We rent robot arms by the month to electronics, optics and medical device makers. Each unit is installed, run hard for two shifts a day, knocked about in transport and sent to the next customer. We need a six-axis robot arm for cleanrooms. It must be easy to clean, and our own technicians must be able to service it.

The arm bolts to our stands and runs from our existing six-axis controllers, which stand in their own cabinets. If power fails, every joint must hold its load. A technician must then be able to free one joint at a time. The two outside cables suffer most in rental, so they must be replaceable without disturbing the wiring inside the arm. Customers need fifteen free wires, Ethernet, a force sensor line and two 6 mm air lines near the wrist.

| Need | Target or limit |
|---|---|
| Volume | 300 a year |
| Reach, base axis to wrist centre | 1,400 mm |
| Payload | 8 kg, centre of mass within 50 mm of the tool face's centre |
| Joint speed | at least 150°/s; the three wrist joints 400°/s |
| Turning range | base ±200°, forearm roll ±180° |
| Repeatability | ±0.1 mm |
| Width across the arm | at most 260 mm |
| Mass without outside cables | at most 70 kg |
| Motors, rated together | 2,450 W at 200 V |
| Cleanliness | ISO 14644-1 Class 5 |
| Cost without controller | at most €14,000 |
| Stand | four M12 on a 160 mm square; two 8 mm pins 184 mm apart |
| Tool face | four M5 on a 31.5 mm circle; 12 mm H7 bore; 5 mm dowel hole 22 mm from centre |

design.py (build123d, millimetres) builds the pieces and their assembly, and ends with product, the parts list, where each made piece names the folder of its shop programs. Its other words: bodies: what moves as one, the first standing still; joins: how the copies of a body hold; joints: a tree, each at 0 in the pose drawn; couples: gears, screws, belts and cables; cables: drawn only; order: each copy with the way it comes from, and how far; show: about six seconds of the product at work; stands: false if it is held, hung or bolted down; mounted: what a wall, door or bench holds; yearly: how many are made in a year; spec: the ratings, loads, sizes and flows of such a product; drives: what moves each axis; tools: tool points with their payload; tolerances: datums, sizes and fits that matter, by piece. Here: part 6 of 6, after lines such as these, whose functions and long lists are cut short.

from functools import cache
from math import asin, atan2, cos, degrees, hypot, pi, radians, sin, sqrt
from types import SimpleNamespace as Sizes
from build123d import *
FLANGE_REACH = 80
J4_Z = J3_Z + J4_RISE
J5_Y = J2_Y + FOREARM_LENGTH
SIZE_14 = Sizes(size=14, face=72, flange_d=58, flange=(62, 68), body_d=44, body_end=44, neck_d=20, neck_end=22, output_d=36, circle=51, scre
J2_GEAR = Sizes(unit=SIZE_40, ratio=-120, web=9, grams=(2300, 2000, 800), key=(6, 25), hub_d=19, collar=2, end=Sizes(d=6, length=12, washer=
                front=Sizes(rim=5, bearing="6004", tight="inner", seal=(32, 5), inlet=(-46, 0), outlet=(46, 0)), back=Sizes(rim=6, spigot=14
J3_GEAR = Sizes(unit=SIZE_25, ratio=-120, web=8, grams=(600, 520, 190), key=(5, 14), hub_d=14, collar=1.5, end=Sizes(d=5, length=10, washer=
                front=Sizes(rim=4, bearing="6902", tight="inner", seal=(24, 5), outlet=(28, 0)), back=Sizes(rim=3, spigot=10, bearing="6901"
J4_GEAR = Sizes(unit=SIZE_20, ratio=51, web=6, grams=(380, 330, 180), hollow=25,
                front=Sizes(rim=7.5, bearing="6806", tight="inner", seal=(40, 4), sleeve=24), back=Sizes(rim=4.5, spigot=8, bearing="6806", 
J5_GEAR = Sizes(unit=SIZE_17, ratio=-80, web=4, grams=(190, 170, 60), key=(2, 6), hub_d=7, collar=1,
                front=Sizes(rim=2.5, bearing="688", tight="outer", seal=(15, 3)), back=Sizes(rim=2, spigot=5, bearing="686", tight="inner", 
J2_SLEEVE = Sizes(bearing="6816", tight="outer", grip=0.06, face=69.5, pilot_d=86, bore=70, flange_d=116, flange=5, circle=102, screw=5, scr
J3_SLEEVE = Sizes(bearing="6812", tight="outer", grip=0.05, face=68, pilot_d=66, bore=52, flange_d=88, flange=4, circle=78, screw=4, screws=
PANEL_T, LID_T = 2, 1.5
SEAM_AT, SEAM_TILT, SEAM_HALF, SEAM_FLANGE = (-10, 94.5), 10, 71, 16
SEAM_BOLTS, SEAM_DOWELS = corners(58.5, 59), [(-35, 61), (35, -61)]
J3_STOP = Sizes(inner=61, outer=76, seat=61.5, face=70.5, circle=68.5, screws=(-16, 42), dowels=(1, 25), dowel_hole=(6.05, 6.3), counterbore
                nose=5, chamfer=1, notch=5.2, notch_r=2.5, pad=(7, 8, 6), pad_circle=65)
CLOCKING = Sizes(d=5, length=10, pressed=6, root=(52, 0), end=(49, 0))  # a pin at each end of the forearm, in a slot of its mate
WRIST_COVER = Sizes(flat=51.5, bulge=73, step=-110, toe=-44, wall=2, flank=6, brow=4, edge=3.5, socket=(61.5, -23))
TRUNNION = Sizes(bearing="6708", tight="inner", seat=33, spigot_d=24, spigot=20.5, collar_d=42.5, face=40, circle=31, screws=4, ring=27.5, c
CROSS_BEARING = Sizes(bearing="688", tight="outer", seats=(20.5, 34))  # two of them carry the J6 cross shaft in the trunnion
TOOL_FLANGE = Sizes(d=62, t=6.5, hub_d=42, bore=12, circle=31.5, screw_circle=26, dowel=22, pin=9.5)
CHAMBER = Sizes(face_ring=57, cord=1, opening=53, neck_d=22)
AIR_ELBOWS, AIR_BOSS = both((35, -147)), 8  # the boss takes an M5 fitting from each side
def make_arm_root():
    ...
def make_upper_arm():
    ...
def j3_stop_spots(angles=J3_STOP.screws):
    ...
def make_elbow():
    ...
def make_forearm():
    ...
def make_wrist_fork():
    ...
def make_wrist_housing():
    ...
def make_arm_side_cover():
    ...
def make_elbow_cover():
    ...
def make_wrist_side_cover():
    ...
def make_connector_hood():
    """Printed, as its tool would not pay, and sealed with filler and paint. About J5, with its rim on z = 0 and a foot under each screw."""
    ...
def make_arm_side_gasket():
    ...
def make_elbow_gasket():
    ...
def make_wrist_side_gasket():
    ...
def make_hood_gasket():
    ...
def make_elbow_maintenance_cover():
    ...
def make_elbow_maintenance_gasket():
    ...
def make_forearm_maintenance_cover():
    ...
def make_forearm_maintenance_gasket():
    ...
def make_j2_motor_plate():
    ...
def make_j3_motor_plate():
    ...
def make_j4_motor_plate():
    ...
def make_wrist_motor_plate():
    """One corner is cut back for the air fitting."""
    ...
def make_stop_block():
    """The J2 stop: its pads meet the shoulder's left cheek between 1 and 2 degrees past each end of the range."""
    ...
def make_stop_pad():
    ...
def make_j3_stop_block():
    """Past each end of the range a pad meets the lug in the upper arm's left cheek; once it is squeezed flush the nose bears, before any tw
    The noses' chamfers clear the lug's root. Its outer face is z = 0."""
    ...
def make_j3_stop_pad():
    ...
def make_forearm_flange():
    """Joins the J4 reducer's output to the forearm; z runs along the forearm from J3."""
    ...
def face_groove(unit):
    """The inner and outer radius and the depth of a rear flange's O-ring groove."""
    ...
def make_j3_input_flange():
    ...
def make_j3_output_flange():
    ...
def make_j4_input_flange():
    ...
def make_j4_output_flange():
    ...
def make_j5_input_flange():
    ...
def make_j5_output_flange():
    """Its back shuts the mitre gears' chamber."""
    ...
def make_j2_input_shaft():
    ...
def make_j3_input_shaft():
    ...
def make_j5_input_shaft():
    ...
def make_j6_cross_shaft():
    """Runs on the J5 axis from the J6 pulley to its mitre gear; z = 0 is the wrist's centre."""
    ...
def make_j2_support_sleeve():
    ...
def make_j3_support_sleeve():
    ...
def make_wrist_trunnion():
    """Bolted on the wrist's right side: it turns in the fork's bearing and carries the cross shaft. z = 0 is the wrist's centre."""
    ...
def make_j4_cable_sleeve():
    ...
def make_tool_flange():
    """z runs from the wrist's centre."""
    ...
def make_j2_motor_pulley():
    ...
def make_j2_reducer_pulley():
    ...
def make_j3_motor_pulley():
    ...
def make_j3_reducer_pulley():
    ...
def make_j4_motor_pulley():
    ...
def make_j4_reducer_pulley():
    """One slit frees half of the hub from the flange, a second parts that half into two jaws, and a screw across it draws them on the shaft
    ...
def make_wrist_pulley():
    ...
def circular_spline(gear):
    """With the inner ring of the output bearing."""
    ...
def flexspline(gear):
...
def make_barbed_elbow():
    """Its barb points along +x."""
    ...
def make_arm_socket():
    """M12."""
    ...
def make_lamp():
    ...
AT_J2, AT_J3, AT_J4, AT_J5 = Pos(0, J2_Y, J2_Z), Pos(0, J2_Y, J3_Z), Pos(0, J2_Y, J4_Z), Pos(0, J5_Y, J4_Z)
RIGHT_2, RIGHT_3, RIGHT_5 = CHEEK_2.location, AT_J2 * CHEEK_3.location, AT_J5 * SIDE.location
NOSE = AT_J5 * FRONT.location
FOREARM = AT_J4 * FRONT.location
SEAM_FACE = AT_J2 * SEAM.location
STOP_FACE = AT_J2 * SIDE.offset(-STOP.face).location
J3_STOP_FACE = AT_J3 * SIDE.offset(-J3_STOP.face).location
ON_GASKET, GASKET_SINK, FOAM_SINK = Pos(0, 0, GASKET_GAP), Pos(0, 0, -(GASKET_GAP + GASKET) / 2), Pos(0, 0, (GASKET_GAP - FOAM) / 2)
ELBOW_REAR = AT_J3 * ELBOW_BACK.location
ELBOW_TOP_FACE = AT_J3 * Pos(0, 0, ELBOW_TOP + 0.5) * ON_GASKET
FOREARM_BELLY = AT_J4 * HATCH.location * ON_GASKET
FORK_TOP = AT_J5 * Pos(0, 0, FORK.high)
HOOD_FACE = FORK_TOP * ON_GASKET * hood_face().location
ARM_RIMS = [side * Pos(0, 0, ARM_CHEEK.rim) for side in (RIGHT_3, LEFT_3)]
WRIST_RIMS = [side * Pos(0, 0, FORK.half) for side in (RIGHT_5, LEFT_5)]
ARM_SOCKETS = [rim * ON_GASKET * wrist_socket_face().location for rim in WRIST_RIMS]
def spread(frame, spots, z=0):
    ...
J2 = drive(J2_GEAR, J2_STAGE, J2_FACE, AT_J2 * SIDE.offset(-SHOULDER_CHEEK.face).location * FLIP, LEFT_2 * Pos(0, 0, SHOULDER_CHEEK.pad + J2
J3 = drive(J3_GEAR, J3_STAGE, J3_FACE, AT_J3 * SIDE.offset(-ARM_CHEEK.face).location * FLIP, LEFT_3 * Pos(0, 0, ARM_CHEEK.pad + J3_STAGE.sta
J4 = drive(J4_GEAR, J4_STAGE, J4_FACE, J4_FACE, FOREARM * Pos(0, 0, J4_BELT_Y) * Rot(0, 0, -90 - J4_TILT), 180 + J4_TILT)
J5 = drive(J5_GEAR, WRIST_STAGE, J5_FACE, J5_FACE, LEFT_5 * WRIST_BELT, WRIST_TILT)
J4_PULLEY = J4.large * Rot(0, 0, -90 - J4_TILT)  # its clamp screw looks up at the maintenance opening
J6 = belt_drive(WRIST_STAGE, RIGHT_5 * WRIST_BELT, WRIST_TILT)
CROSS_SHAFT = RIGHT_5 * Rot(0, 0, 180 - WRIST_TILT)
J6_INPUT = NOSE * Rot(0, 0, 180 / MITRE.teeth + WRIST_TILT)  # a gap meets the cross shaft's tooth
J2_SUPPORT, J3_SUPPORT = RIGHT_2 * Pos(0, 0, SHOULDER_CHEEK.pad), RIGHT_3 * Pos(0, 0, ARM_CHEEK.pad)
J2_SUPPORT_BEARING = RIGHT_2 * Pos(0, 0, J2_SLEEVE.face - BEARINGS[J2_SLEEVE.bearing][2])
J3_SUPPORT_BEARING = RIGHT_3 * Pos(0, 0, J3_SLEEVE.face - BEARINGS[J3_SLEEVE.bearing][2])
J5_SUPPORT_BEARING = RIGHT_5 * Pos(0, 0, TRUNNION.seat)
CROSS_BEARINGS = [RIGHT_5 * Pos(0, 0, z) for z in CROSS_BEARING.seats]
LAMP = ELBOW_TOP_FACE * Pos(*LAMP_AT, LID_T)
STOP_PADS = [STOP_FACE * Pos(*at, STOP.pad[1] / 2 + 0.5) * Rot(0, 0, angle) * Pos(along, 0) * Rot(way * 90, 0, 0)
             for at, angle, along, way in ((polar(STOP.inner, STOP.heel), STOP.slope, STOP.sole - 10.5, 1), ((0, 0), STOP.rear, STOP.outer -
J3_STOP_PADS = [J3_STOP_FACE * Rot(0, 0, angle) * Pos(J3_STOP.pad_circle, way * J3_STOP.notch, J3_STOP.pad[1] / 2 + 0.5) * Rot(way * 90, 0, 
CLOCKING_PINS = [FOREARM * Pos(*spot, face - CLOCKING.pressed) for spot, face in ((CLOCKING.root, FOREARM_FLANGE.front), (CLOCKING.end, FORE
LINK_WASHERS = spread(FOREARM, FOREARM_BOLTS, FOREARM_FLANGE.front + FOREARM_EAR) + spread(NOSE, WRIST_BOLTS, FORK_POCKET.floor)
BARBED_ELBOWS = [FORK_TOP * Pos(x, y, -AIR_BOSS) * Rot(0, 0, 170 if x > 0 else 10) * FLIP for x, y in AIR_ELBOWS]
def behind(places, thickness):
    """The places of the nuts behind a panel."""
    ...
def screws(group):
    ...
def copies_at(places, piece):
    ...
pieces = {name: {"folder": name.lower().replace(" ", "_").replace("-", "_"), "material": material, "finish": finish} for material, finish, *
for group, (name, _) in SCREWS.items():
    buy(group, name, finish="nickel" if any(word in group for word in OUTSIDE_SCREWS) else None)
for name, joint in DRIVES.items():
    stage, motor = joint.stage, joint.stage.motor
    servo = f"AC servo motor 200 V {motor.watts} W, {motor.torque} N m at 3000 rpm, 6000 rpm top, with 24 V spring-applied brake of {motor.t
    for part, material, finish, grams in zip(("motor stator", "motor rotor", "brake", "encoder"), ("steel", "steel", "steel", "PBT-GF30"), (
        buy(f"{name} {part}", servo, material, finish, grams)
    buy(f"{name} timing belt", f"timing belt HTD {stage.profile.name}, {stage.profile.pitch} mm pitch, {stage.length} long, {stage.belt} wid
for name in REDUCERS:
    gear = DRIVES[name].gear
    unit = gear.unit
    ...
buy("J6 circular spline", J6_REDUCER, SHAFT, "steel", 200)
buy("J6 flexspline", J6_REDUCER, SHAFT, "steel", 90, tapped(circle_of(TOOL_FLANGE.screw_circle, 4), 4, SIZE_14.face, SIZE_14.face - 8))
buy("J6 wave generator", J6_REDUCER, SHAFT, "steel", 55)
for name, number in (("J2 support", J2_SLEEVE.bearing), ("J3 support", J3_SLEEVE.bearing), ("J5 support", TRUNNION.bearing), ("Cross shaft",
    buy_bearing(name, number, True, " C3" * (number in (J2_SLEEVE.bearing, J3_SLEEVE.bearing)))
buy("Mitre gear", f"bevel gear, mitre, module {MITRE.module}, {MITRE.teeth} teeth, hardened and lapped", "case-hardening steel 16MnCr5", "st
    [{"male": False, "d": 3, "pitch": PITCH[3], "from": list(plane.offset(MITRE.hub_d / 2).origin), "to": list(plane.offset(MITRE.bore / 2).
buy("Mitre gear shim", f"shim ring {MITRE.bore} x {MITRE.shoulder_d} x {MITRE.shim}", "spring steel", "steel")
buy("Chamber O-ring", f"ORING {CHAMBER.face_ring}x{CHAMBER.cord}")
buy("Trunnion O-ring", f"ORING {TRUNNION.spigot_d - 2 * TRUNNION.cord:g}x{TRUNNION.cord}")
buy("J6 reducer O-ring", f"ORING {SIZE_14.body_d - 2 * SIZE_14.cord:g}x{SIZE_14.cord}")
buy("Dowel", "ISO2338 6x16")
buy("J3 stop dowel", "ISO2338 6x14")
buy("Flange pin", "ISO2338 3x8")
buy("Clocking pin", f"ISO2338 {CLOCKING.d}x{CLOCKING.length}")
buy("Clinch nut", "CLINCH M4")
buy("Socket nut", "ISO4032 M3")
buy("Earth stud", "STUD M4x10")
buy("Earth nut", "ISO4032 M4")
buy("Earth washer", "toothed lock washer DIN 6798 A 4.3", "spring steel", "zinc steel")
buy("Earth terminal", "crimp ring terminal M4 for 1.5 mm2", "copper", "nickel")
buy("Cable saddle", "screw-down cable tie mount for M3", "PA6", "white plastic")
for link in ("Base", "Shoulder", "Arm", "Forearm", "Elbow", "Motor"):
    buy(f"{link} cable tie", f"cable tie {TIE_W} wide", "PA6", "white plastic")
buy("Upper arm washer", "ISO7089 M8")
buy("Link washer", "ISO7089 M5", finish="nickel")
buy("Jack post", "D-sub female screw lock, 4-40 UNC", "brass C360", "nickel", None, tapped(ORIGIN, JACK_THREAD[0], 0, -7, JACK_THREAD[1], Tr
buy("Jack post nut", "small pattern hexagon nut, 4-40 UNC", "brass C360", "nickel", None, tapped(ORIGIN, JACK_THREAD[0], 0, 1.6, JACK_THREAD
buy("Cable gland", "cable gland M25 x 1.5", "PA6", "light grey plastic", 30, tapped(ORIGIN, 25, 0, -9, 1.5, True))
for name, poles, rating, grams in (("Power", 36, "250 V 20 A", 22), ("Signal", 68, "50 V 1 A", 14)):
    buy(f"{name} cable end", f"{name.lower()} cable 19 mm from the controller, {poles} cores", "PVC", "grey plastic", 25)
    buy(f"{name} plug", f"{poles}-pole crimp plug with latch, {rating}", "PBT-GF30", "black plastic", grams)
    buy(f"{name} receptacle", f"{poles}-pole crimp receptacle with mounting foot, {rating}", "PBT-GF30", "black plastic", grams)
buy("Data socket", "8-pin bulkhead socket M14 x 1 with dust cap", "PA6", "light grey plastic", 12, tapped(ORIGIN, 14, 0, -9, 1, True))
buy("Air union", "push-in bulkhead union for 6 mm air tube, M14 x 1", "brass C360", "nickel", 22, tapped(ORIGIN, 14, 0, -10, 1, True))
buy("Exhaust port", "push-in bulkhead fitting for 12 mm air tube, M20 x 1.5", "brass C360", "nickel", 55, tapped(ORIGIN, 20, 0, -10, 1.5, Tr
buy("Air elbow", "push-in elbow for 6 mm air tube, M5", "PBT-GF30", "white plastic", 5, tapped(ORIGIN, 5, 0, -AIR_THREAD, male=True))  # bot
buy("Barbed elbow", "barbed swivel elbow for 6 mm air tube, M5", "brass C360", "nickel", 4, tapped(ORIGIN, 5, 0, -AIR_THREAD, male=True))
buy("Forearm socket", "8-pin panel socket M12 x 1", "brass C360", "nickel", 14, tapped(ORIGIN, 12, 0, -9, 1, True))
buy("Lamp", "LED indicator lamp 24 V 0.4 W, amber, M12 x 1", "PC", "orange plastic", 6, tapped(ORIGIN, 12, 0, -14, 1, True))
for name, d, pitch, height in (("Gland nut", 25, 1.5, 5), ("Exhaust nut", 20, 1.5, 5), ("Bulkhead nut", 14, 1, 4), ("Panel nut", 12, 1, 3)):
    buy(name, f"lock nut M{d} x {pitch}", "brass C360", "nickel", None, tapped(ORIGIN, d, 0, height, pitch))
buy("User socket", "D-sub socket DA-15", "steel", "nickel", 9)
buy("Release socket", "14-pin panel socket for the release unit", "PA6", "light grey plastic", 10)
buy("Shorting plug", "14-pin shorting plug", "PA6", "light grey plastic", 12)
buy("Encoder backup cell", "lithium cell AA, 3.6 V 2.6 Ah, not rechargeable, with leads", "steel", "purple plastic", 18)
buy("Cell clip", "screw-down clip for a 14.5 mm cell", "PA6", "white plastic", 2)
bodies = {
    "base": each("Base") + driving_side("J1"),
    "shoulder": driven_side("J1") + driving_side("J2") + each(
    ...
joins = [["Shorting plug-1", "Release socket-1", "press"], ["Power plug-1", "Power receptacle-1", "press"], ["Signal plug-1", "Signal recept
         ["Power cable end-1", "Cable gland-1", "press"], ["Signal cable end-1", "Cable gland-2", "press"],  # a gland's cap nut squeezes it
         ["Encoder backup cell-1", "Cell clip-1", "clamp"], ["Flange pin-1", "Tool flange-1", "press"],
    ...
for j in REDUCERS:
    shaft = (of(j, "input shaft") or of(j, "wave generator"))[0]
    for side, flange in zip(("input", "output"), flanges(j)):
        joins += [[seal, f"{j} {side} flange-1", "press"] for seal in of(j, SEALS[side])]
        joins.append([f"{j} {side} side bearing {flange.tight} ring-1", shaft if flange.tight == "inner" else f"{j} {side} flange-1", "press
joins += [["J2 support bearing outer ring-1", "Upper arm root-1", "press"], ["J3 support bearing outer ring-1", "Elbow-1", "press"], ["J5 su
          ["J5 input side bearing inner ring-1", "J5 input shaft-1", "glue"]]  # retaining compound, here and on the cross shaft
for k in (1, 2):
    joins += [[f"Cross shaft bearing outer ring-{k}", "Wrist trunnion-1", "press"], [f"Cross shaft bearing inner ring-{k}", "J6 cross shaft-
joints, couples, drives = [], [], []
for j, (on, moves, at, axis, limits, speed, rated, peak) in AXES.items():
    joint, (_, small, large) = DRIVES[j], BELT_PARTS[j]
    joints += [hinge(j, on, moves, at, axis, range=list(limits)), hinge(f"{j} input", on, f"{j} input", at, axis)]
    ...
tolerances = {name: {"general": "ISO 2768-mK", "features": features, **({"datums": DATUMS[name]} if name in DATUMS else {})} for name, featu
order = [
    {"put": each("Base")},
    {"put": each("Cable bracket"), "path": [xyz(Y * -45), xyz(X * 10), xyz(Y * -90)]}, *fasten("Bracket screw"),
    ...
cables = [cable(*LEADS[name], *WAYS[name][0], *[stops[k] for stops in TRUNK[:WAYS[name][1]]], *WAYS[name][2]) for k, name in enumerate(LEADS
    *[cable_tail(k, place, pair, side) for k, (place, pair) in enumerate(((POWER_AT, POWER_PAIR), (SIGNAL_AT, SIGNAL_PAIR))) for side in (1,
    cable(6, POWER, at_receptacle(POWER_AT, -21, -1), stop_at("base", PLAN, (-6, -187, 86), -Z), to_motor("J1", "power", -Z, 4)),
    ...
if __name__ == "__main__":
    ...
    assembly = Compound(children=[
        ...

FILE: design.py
        J2.front_seal * lip_seal(J2_GEAR.front),  # J2 shaft seal-1
        *screws("J2 grease plug screw"),  # J2 grease plug screw
        *screws("J2 drain plug screw"),  # J2 drain plug screw
        J2.shaft * make_j2_input_shaft(),  # J2 input shaft-1
        J2.shaft * parallel_key(J2_GEAR),  # J2 key-1
        *screws("J2 ring screw"),  # J2 ring screw
        *screws("J2 spline screw"),  # J2 spline screw
        J2.case * motor_parts(J2.stage.motor.watts).stator,  # J2 motor stator-1
        J2.motor * motor_parts(J2.stage.motor.watts).rotor,  # J2 motor rotor-1
        J2.case * motor_parts(J2.stage.motor.watts).brake,  # J2 brake-1
        J2.case * motor_parts(J2.stage.motor.watts).encoder,  # J2 encoder-1
        J2.motor * make_j2_motor_plate(),  # J2 motor plate-1
        J2.small * make_j2_motor_pulley(),  # J2 motor pulley-1
        J2.large * make_j2_reducer_pulley(),  # J2 reducer pulley-1
        J2.belt * timing_belt(J2.stage),  # J2 timing belt-1
        *screws("J2 motor screw"),  # J2 motor screw
        *screws("J2 plate screw"),  # J2 plate screw
        *screws("J2 motor pulley set screw"),  # J2 motor pulley set screw
        *screws("J2 driven pulley set screw"),  # J2 driven pulley set screw
        J2_SUPPORT * make_j2_support_sleeve(),  # J2 support sleeve-1
        J2_SUPPORT_BEARING * outer_ring(J2_SLEEVE.bearing),  # J2 support bearing outer ring-1
        J2_SUPPORT_BEARING * inner_ring(J2_SLEEVE.bearing),  # J2 support bearing inner ring-1
        *screws("J2 sleeve screw"),  # J2 sleeve screw
        AT_J2 * make_arm_root(),  # Upper arm root-1
        AT_J2 * make_upper_arm(),  # Upper arm-1
        *copies_at(spread(SEAM_FACE, SEAM_DOWELS, -8), dowel(6, 16)),  # Dowel
        *copies_at(spread(SEAM_FACE, SEAM_BOLTS, SEAM_FLANGE), make_washer()),  # Upper arm washer
        STOP_FACE * make_stop_block(),  # J2 stop block-1
        *copies_at(STOP_PADS, make_stop_pad()),  # J2 stop pad
        *copies_at([rim * ON_GASKET for rim in ARM_RIMS], make_arm_side_cover()),  # Arm side cover
        *copies_at([rim * FOAM_SINK for rim in ARM_RIMS], make_arm_side_gasket()),  # Arm side gasket
        *screws("Upper arm bolt"),  # Upper arm bolt
        *screws("Stop bolt"),  # Stop bolt
        *screws("Arm side cover screw"),  # Arm side cover screw
        *screws("Arm board screw"),  # Arm board screw
        J3.face * circular_spline(J3_GEAR),  # J3 circular spline-1
        J3.ring * flexspline(J3_GEAR),  # J3 flexspline-1
        J3.shaft * wave_generator(J3_GEAR),  # J3 wave generator-1
        J3.front * make_j3_input_flange(),  # J3 input flange-1
        J3.front_bearing * outer_ring(J3_GEAR.front.bearing),  # J3 input side bearing outer ring-1
        J3.front_bearing * inner_ring(J3_GEAR.front.bearing),  # J3 input side bearing inner ring-1
        J3.front_o_ring * flange_o_ring(J3_GEAR, J3_GEAR.front),  # J3 input O-ring-1
        J3.back * make_j3_output_flange(),  # J3 output flange-1
        J3.back_bearing * outer_ring(J3_GEAR.back.bearing),  # J3 output side bearing outer ring-1
        J3.back_bearing * inner_ring(J3_GEAR.back.bearing),  # J3 output side bearing inner ring-1
        J3.back_bearing * bearing_shim(J3_GEAR),  # J3 output side shim-1
        J3.rear_face * end_washer(J3_GEAR),  # J3 shaft end washer-1
        *screws("J3 shaft end screw"),  # J3 shaft end screw
        J3.back_o_ring * flange_o_ring(J3_GEAR, J3_GEAR.back),  # J3 output O-ring-1
        J3.front_seal * lip_seal(J3_GEAR.front),  # J3 shaft seal-1
        *screws("J3 grease plug screw"),  # J3 grease plug screw
        *screws("J3 drain plug screw"),  # J3 drain plug screw
        J3.shaft * make_j3_input_shaft(),  # J3 input shaft-1
        J3.shaft * parallel_key(J3_GEAR),  # J3 key-1
        *screws("J3 ring screw"),  # J3 ring screw
        *screws("J3 spline screw"),  # J3 spline screw
        J3.case * motor_parts(J3.stage.motor.watts).stator,  # J3 motor stator-1
        J3.motor * motor_parts(J3.stage.motor.watts).rotor,  # J3 motor rotor-1
        J3.case * motor_parts(J3.stage.motor.watts).brake,  # J3 brake-1
        J3.case * motor_parts(J3.stage.motor.watts).encoder,  # J3 encoder-1
        J3.motor * make_j3_motor_plate(),  # J3 motor plate-1
        J3.small * make_j3_motor_pulley(),  # J3 motor pulley-1
        J3.large * make_j3_reducer_pulley(),  # J3 reducer pulley-1
        J3.belt * timing_belt(J3.stage),  # J3 timing belt-1
        *screws("J3 motor screw"),  # J3 motor screw
        *screws("J3 plate screw"),  # J3 plate screw
        *screws("J3 motor pulley set screw"),  # J3 motor pulley set screw
        *screws("J3 driven pulley set screw"),  # J3 driven pulley set screw
        J3_SUPPORT * make_j3_support_sleeve(),  # J3 support sleeve-1
        J3_SUPPORT_BEARING * outer_ring(J3_SLEEVE.bearing),  # J3 support bearing outer ring-1
        J3_SUPPORT_BEARING * inner_ring(J3_SLEEVE.bearing),  # J3 support bearing inner ring-1
        *screws("J3 sleeve screw"),  # J3 sleeve screw
        AT_J3 * make_elbow(),  # Elbow-1
        ELBOW_REAR * ON_GASKET * make_elbow_cover(),  # Elbow cover-1
        ELBOW_REAR * FOAM_SINK * make_elbow_gasket(),  # Elbow gasket-1
        ELBOW_TOP_FACE * make_elbow_maintenance_cover(),  # Elbow maintenance cover-1
        ELBOW_TOP_FACE * GASKET_SINK * make_elbow_maintenance_gasket(),  # Elbow maintenance gasket-1
        LAMP * make_lamp(),  # Lamp-1
        J3_STOP_FACE * make_j3_stop_block(),  # J3 stop block-1
        *copies_at(J3_STOP_PADS, make_j3_stop_pad()),  # J3 stop pad
        *copies_at(spread(J3_STOP_FACE, j3_stop_spots(J3_STOP.dowels), J3_STOP.face - J3_STOP.seat - 6), dowel(6, 14)),  # J3 stop dowel
        *screws("J3 stop bolt"),  # J3 stop bolt
        *screws("Elbow cover screw"),  # Elbow cover screw
        *screws("Elbow maintenance screw"),  # Elbow maintenance screw
        J4.face * circular_spline(J4_GEAR),  # J4 circular spline-1
        J4.ring * flexspline(J4_GEAR),  # J4 flexspline-1
        J4.shaft * make_j4_wave_generator(),  # J4 wave generator-1
        J4.back * make_j4_input_flange(),  # J4 input flange-1
        J4.back_bearing * outer_ring(J4_GEAR.back.bearing),  # J4 input side bearing outer ring-1
        J4.back_bearing * inner_ring(J4_GEAR.back.bearing),  # J4 input side bearing inner ring-1
        J4.back_bearing * bearing_shim(J4_GEAR),  # J4 input side shim-1
        J4.back_o_ring * flange_o_ring(J4_GEAR, J4_GEAR.back),  # J4 input O-ring-1
        J4.front * make_j4_output_flange(),  # J4 output flange-1
        J4.front_bearing * outer_ring(J4_GEAR.front.bearing),  # J4 output side bearing outer ring-1
        J4.front_bearing * inner_ring(J4_GEAR.front.bearing),  # J4 output side bearing inner ring-1
        J4.front_o_ring * flange_o_ring(J4_GEAR, J4_GEAR.front),  # J4 output O-ring-1
        J4.back_seal * lip_seal(J4_GEAR.back),  # J4 shaft seal-1
        J4.front_seal * lip_seal(J4_GEAR.front),  # J4 output seal-1
        J4.front * Pos(0, 0, J4_GEAR.front.rim) * make_j4_cable_sleeve(),  # J4 cable sleeve-1
        *screws("J4 ring screw"),  # J4 ring screw
        *screws("J4 spline screw"),  # J4 spline screw
        J4.case * motor_parts(J4.stage.motor.watts).stator,  # J4 motor stator-1
        J4.motor * motor_parts(J4.stage.motor.watts).rotor,  # J4 motor rotor-1
        J4.case * motor_parts(J4.stage.motor.watts).brake,  # J4 brake-1
        J4.case * motor_parts(J4.stage.motor.watts).encoder,  # J4 encoder-1
        J4.motor * make_j4_motor_plate(),  # J4 motor plate-1
        J4.small * make_j4_motor_pulley(),  # J4 motor pulley-1
        J4_PULLEY * make_j4_reducer_pulley(),  # J4 reducer pulley-1
        J4.belt * timing_belt(J4.stage),  # J4 timing belt-1
        *screws("J4 motor screw"),  # J4 motor screw
        *screws("J4 plate screw"),  # J4 plate screw
        *screws("J4 motor pulley set screw"),  # J4 motor pulley set screw
        *screws("J4 pulley clamp screw"),  # J4 pulley clamp screw
        FOREARM * make_forearm_flange(),  # Forearm flange-1
        AT_J4 * make_forearm(),  # Forearm-1

        FOREARM_BELLY * make_forearm_maintenance_cover(),  # Forearm maintenance cover-1
        FOREARM_BELLY * GASKET_SINK * make_forearm_maintenance_gasket(),  # Forearm maintenance gasket-1
        AT_J5 * make_wrist_fork(),  # Wrist fork-1
        *copies_at([rim * ON_GASKET for rim in WRIST_RIMS], make_wrist_side_cover()),  # Wrist side cover
        *copies_at([rim * FOAM_SINK for rim in WRIST_RIMS], make_wrist_side_gasket()),  # Wrist side gasket
        *copies_at(ARM_SOCKETS, make_arm_socket()),  # Forearm socket
        *copies_at(behind(ARM_SOCKETS, WRIST_COVER.wall) + behind([LAMP], LID_T), lock_nut(12, 14, 3)),  # Panel nut
        FORK_TOP * ON_GASKET * make_connector_hood(),  # Connector hood-1
        FORK_TOP * FOAM_SINK * make_hood_gasket(),  # Hood gasket-1
        HOOD_FACE * make_dsub_socket(),  # User socket-2
        *copies_at(spread(FORK_TOP, AIR_ELBOWS), make_air_elbow()),  # Air elbow
        *copies_at(BARBED_ELBOWS, make_barbed_elbow()),  # Barbed elbow
        *copies_at(CLOCKING_PINS, dowel(CLOCKING.d, CLOCKING.length)),  # Clocking pin
        *copies_at(LINK_WASHERS, make_m5_washer()),  # Link washer
        *screws("Forearm bolt"),  # Forearm bolt
        *screws("Forearm maintenance screw"),  # Forearm maintenance screw
        *screws("Wrist fork bolt"),  # Wrist fork bolt
        *screws("Wrist side cover screw"),  # Wrist side cover screw
        *screws("Hood screw"),  # Hood screw
        J5.face * circular_spline(J5_GEAR),  # J5 circular spline-1
        J5.ring * flexspline(J5_GEAR),  # J5 flexspline-1
        J5.shaft * wave_generator(J5_GEAR),  # J5 wave generator-1
        J5.front * make_j5_input_flange(),  # J5 input flange-1
        J5.front_bearing * outer_ring(J5_GEAR.front.bearing),  # J5 input side bearing outer ring-1
        J5.front_bearing * inner_ring(J5_GEAR.front.bearing),  # J5 input side bearing inner ring-1
        J5.front_o_ring * flange_o_ring(J5_GEAR, J5_GEAR.front),  # J5 input O-ring-1
        J5.front_seal * lip_seal(J5_GEAR.front),  # J5 shaft seal-1
        J5.back * make_j5_output_flange(),  # J5 output flange-1
        J5.back_bearing * outer_ring(J5_GEAR.back.bearing),  # J5 output side bearing outer ring-1
        J5.back_bearing * inner_ring(J5_GEAR.back.bearing),  # J5 output side bearing inner ring-1
        J5.back_bearing * bearing_shim(J5_GEAR),  # J5 output side shim-1
        J5.back_o_ring * flange_o_ring(J5_GEAR, J5_GEAR.back),  # J5 output O-ring-1
        J5.shaft * make_j5_input_shaft(),  # J5 input shaft-1
        J5.shaft * parallel_key(J5_GEAR),  # J5 key-1
        *screws("J5 ring screw"),  # J5 ring screw
        *screws("J5 spline screw"),  # J5 spline screw
        J5.case * motor_parts(J5.stage.motor.watts).stator,  # J5 motor stator-1
        J5.motor * motor_parts(J5.stage.motor.watts).rotor,  # J5 motor rotor-1
        J5.case * motor_parts(J5.stage.motor.watts).brake,  # J5 brake-1
        J5.case * motor_parts(J5.stage.motor.watts).encoder,  # J5 encoder-1
        J5.motor * make_wrist_motor_plate(),  # Wrist motor plate-1
        J5.small * make_wrist_pulley(),  # Wrist pulley-1
        J5.large * make_wrist_pulley(),  # Wrist pulley-2
        J5.belt * timing_belt(J5.stage),  # J5 timing belt-1
        *screws("J5 motor screw"),  # J5 motor screw
        *screws("J5 plate screw"),  # J5 plate screw
        *screws("J5 motor pulley set screw"),  # J5 motor pulley set screw
        *screws("J5 driven pulley set screw"),  # J5 driven pulley set screw
        AT_J5 * make_wrist_housing(),  # Wrist housing-1
        RIGHT_5 * make_wrist_trunnion(),  # Wrist trunnion-1
        J5_SUPPORT_BEARING * outer_ring(TRUNNION.bearing),  # J5 support bearing outer ring-1
        J5_SUPPORT_BEARING * inner_ring(TRUNNION.bearing),  # J5 support bearing inner ring-1
        *screws("Trunnion screw"),  # Trunnion screw
        *screws("Grease plug screw"),  # Grease plug screw
        J6.case * motor_parts(J6.stage.motor.watts).stator,  # J6 motor stator-1
        J6.motor * motor_parts(J6.stage.motor.watts).rotor,  # J6 motor rotor-1
        J6.case * motor_parts(J6.stage.motor.watts).brake,  # J6 brake-1
        J6.case * motor_parts(J6.stage.motor.watts).encoder,  # J6 encoder-1
        J6.motor * make_wrist_motor_plate(),  # Wrist motor plate-2
        J6.small * make_wrist_pulley(),  # Wrist pulley-3
        J6.large * make_wrist_pulley(),  # Wrist pulley-4
        J6.belt * timing_belt(J6.stage),  # J6 timing belt-1
        *screws("J6 motor screw"),  # J6 motor screw
        *screws("J6 plate screw"),  # J6 plate screw
        *screws("J6 motor pulley set screw"),  # J6 motor pulley set screw
        *screws("J6 driven pulley set screw"),  # J6 driven pulley set screw
        CROSS_SHAFT * make_j6_cross_shaft(),  # J6 cross shaft-1
        *copies_at(CROSS_BEARINGS, outer_ring(CROSS_BEARING.bearing)),  # Cross shaft bearing outer ring
        *copies_at(CROSS_BEARINGS, inner_ring(CROSS_BEARING.bearing)),  # Cross shaft bearing inner ring
        *copies_at((CROSS_SHAFT, J6_INPUT), make_mitre_gear()),  # Mitre gear
        *copies_at((CROSS_SHAFT, J6_INPUT), make_mitre_shim()),  # Mitre gear shim
        J5.back * Pos(0, 0, J5_GEAR.back.rim - face_groove(CHAMBER)[2] / 2) * o_ring(CHAMBER.face_ring, CHAMBER.cord),  # Chamber O-ring-1
        RIGHT_5 * Pos(0, 0, TRUNNION.ring) * o_ring(TRUNNION.spigot_d - 2 * TRUNNION.cord, TRUNNION.cord),  # Trunnion O-ring-1
        NOSE * Pos(0, 0, SIZE_14.ring) * o_ring(SIZE_14.body_d - 2 * SIZE_14.cord, SIZE_14.cord),  # J6 reducer O-ring-1
        NOSE * make_j6_reducer_housing(),  # J6 circular spline-1
        NOSE * make_j6_flexspline(),  # J6 flexspline-1
        J6_INPUT * make_j6_wave_generator(),  # J6 wave generator-1
        NOSE * make_tool_flange(),  # Tool flange-1
        NOSE * Pos(-TOOL_FLANGE.pin, 0, SIZE_14.face - 4) * dowel(3, 8),  # Flange pin-1
        *screws("Mitre gear set screw"),  # Mitre gear set screw
        *screws("J6 ring screw"),  # J6 ring screw
        *screws("Tool flange screw"),  # Tool flange screw
    ])

product = {
    "name": "Six-axis cleanroom robot arm, 1400 mm reach",
    "yearly": 300,
    "pieces": pieces,
    "bodies": bodies,
    "joins": joins,
    "joints": joints,
    "couples": couples,
    "drives": drives,
    "tools": [{"on": "Tool flange-1", "at": [0, J5_Y + FLANGE_REACH, J4_Z], "payload_kg": 8}],
    # Supply: the controller stands in its own cabinet (200 to 240 V AC) and reaches the arm through the power gland and the signal gland,
    #   behind which its two cables plug into the receptacles on the connector holder.
    #   Motor phases, 200 V, from one servo amplifier an axis, each in its power lead with the earth: J1 5.7 A (17 peak) and J2 4.4 A (13) on 1 mm2,
    #     J3 2.8 A (8.5) on 0.75 mm2, J4, J5 and J6 0.9 A (2.8) each on 0.3 mm2.
    #   24 V, 2.2 A: the six brakes (0.45 A for J1 and J2, 0.3 A for the others), each on a pair in its motor's power lead and switched by its own output, and the lamp (17 mA).
    #     Each brake's line goes to the release socket and back, 12 pins and two for the return. The shorting plug passes all six on;
    #     the release unit takes its place and has its own 24 V and a button for each brake.
    #   5 V, 1 A: the six encoders (0.1 A each; RS-485 to their amplifiers, on the encoder leads) and the two control boards (0.06 A each; RS-485, on the sensor buses).
    #   3.3 V, 0.05 A, from each control board's regulator: its gyro board, on the gyro lead (I2C).
    #   3.6 V, 0.3 mA, from the cell through the battery board and the backup lead: the encoders' turn counters while the controller is off.
    #     The cell lasts a year of standing. The board has a second socket, so the new cell is plugged in before the old one comes out.
    #     The backup lead is spliced to each encoder lead on the arm's side of the signal connector, so the counts outlast unplugging it.
    #   Earth: from the power cable, past its plug, to a screw in the base and a stud in the connector plate, on 1.5 mm2 each, and to each link that carries a motor through its frame and masked seat.
    #     The steel covers take it from their screws, whose seats are masked before the powder goes on.
    #   Stop: the two-channel stop button on the controller opens the amplifiers' contactors and the brakes' 24 V, so all six brakes fall in.
    #   Fifteen user wires, Ethernet, the force sensor's line and two air tubes (0.59 MPa) run from the connector plate to the forearm unbroken.
    # Heat: each motor gives its losses to its casting through its plate, at 1 K/W for J1: about 40 W in the work cycle, in which the controller holds the mean torque
    #   to half of rated. It stops the arm if an encoder's thermistor passes 85 C. The air that is drawn off at the exhaust port takes some too.
    "cables": cables,
    "order": order,
    "show": [{"move": {"J1": 55, "J2": -38, "J3": -12, "J5": -40, "J6": 55}, "seconds": 1.2},
             {"move": {"J1": 55, "J2": -52, "J3": -12, "J5": -26, "J6": 55}, "seconds": 0.6},
             {"move": {"J1": 0, "J2": 12, "J3": 8, "J4": 170, "J5": 65, "J6": -180}, "seconds": 1.4},
             {"move": {"J1": -100, "J2": -30, "J3": -25, "J4": 0, "J5": -35, "J6": 190}, "seconds": 1.4},
             {"move": {"J1": -100, "J2": -46, "J3": -24, "J5": -20, "J6": 190}, "seconds": 0.6},
             {"move": {"J1": 0, "J2": 0, "J3": 0, "J4": 0, "J5": 0, "J6": 0}, "seconds": 1.2}],
    "tolerances": tolerances,
    "stands": False,
    "mounted": ["Base-1"],
    "spec": {"grams": 62000, "volts": 200, "watts": 2450, "mates": [["Tool flange-1", "PCD 31.5"], ["Base-1", "holes 160"]]},
}
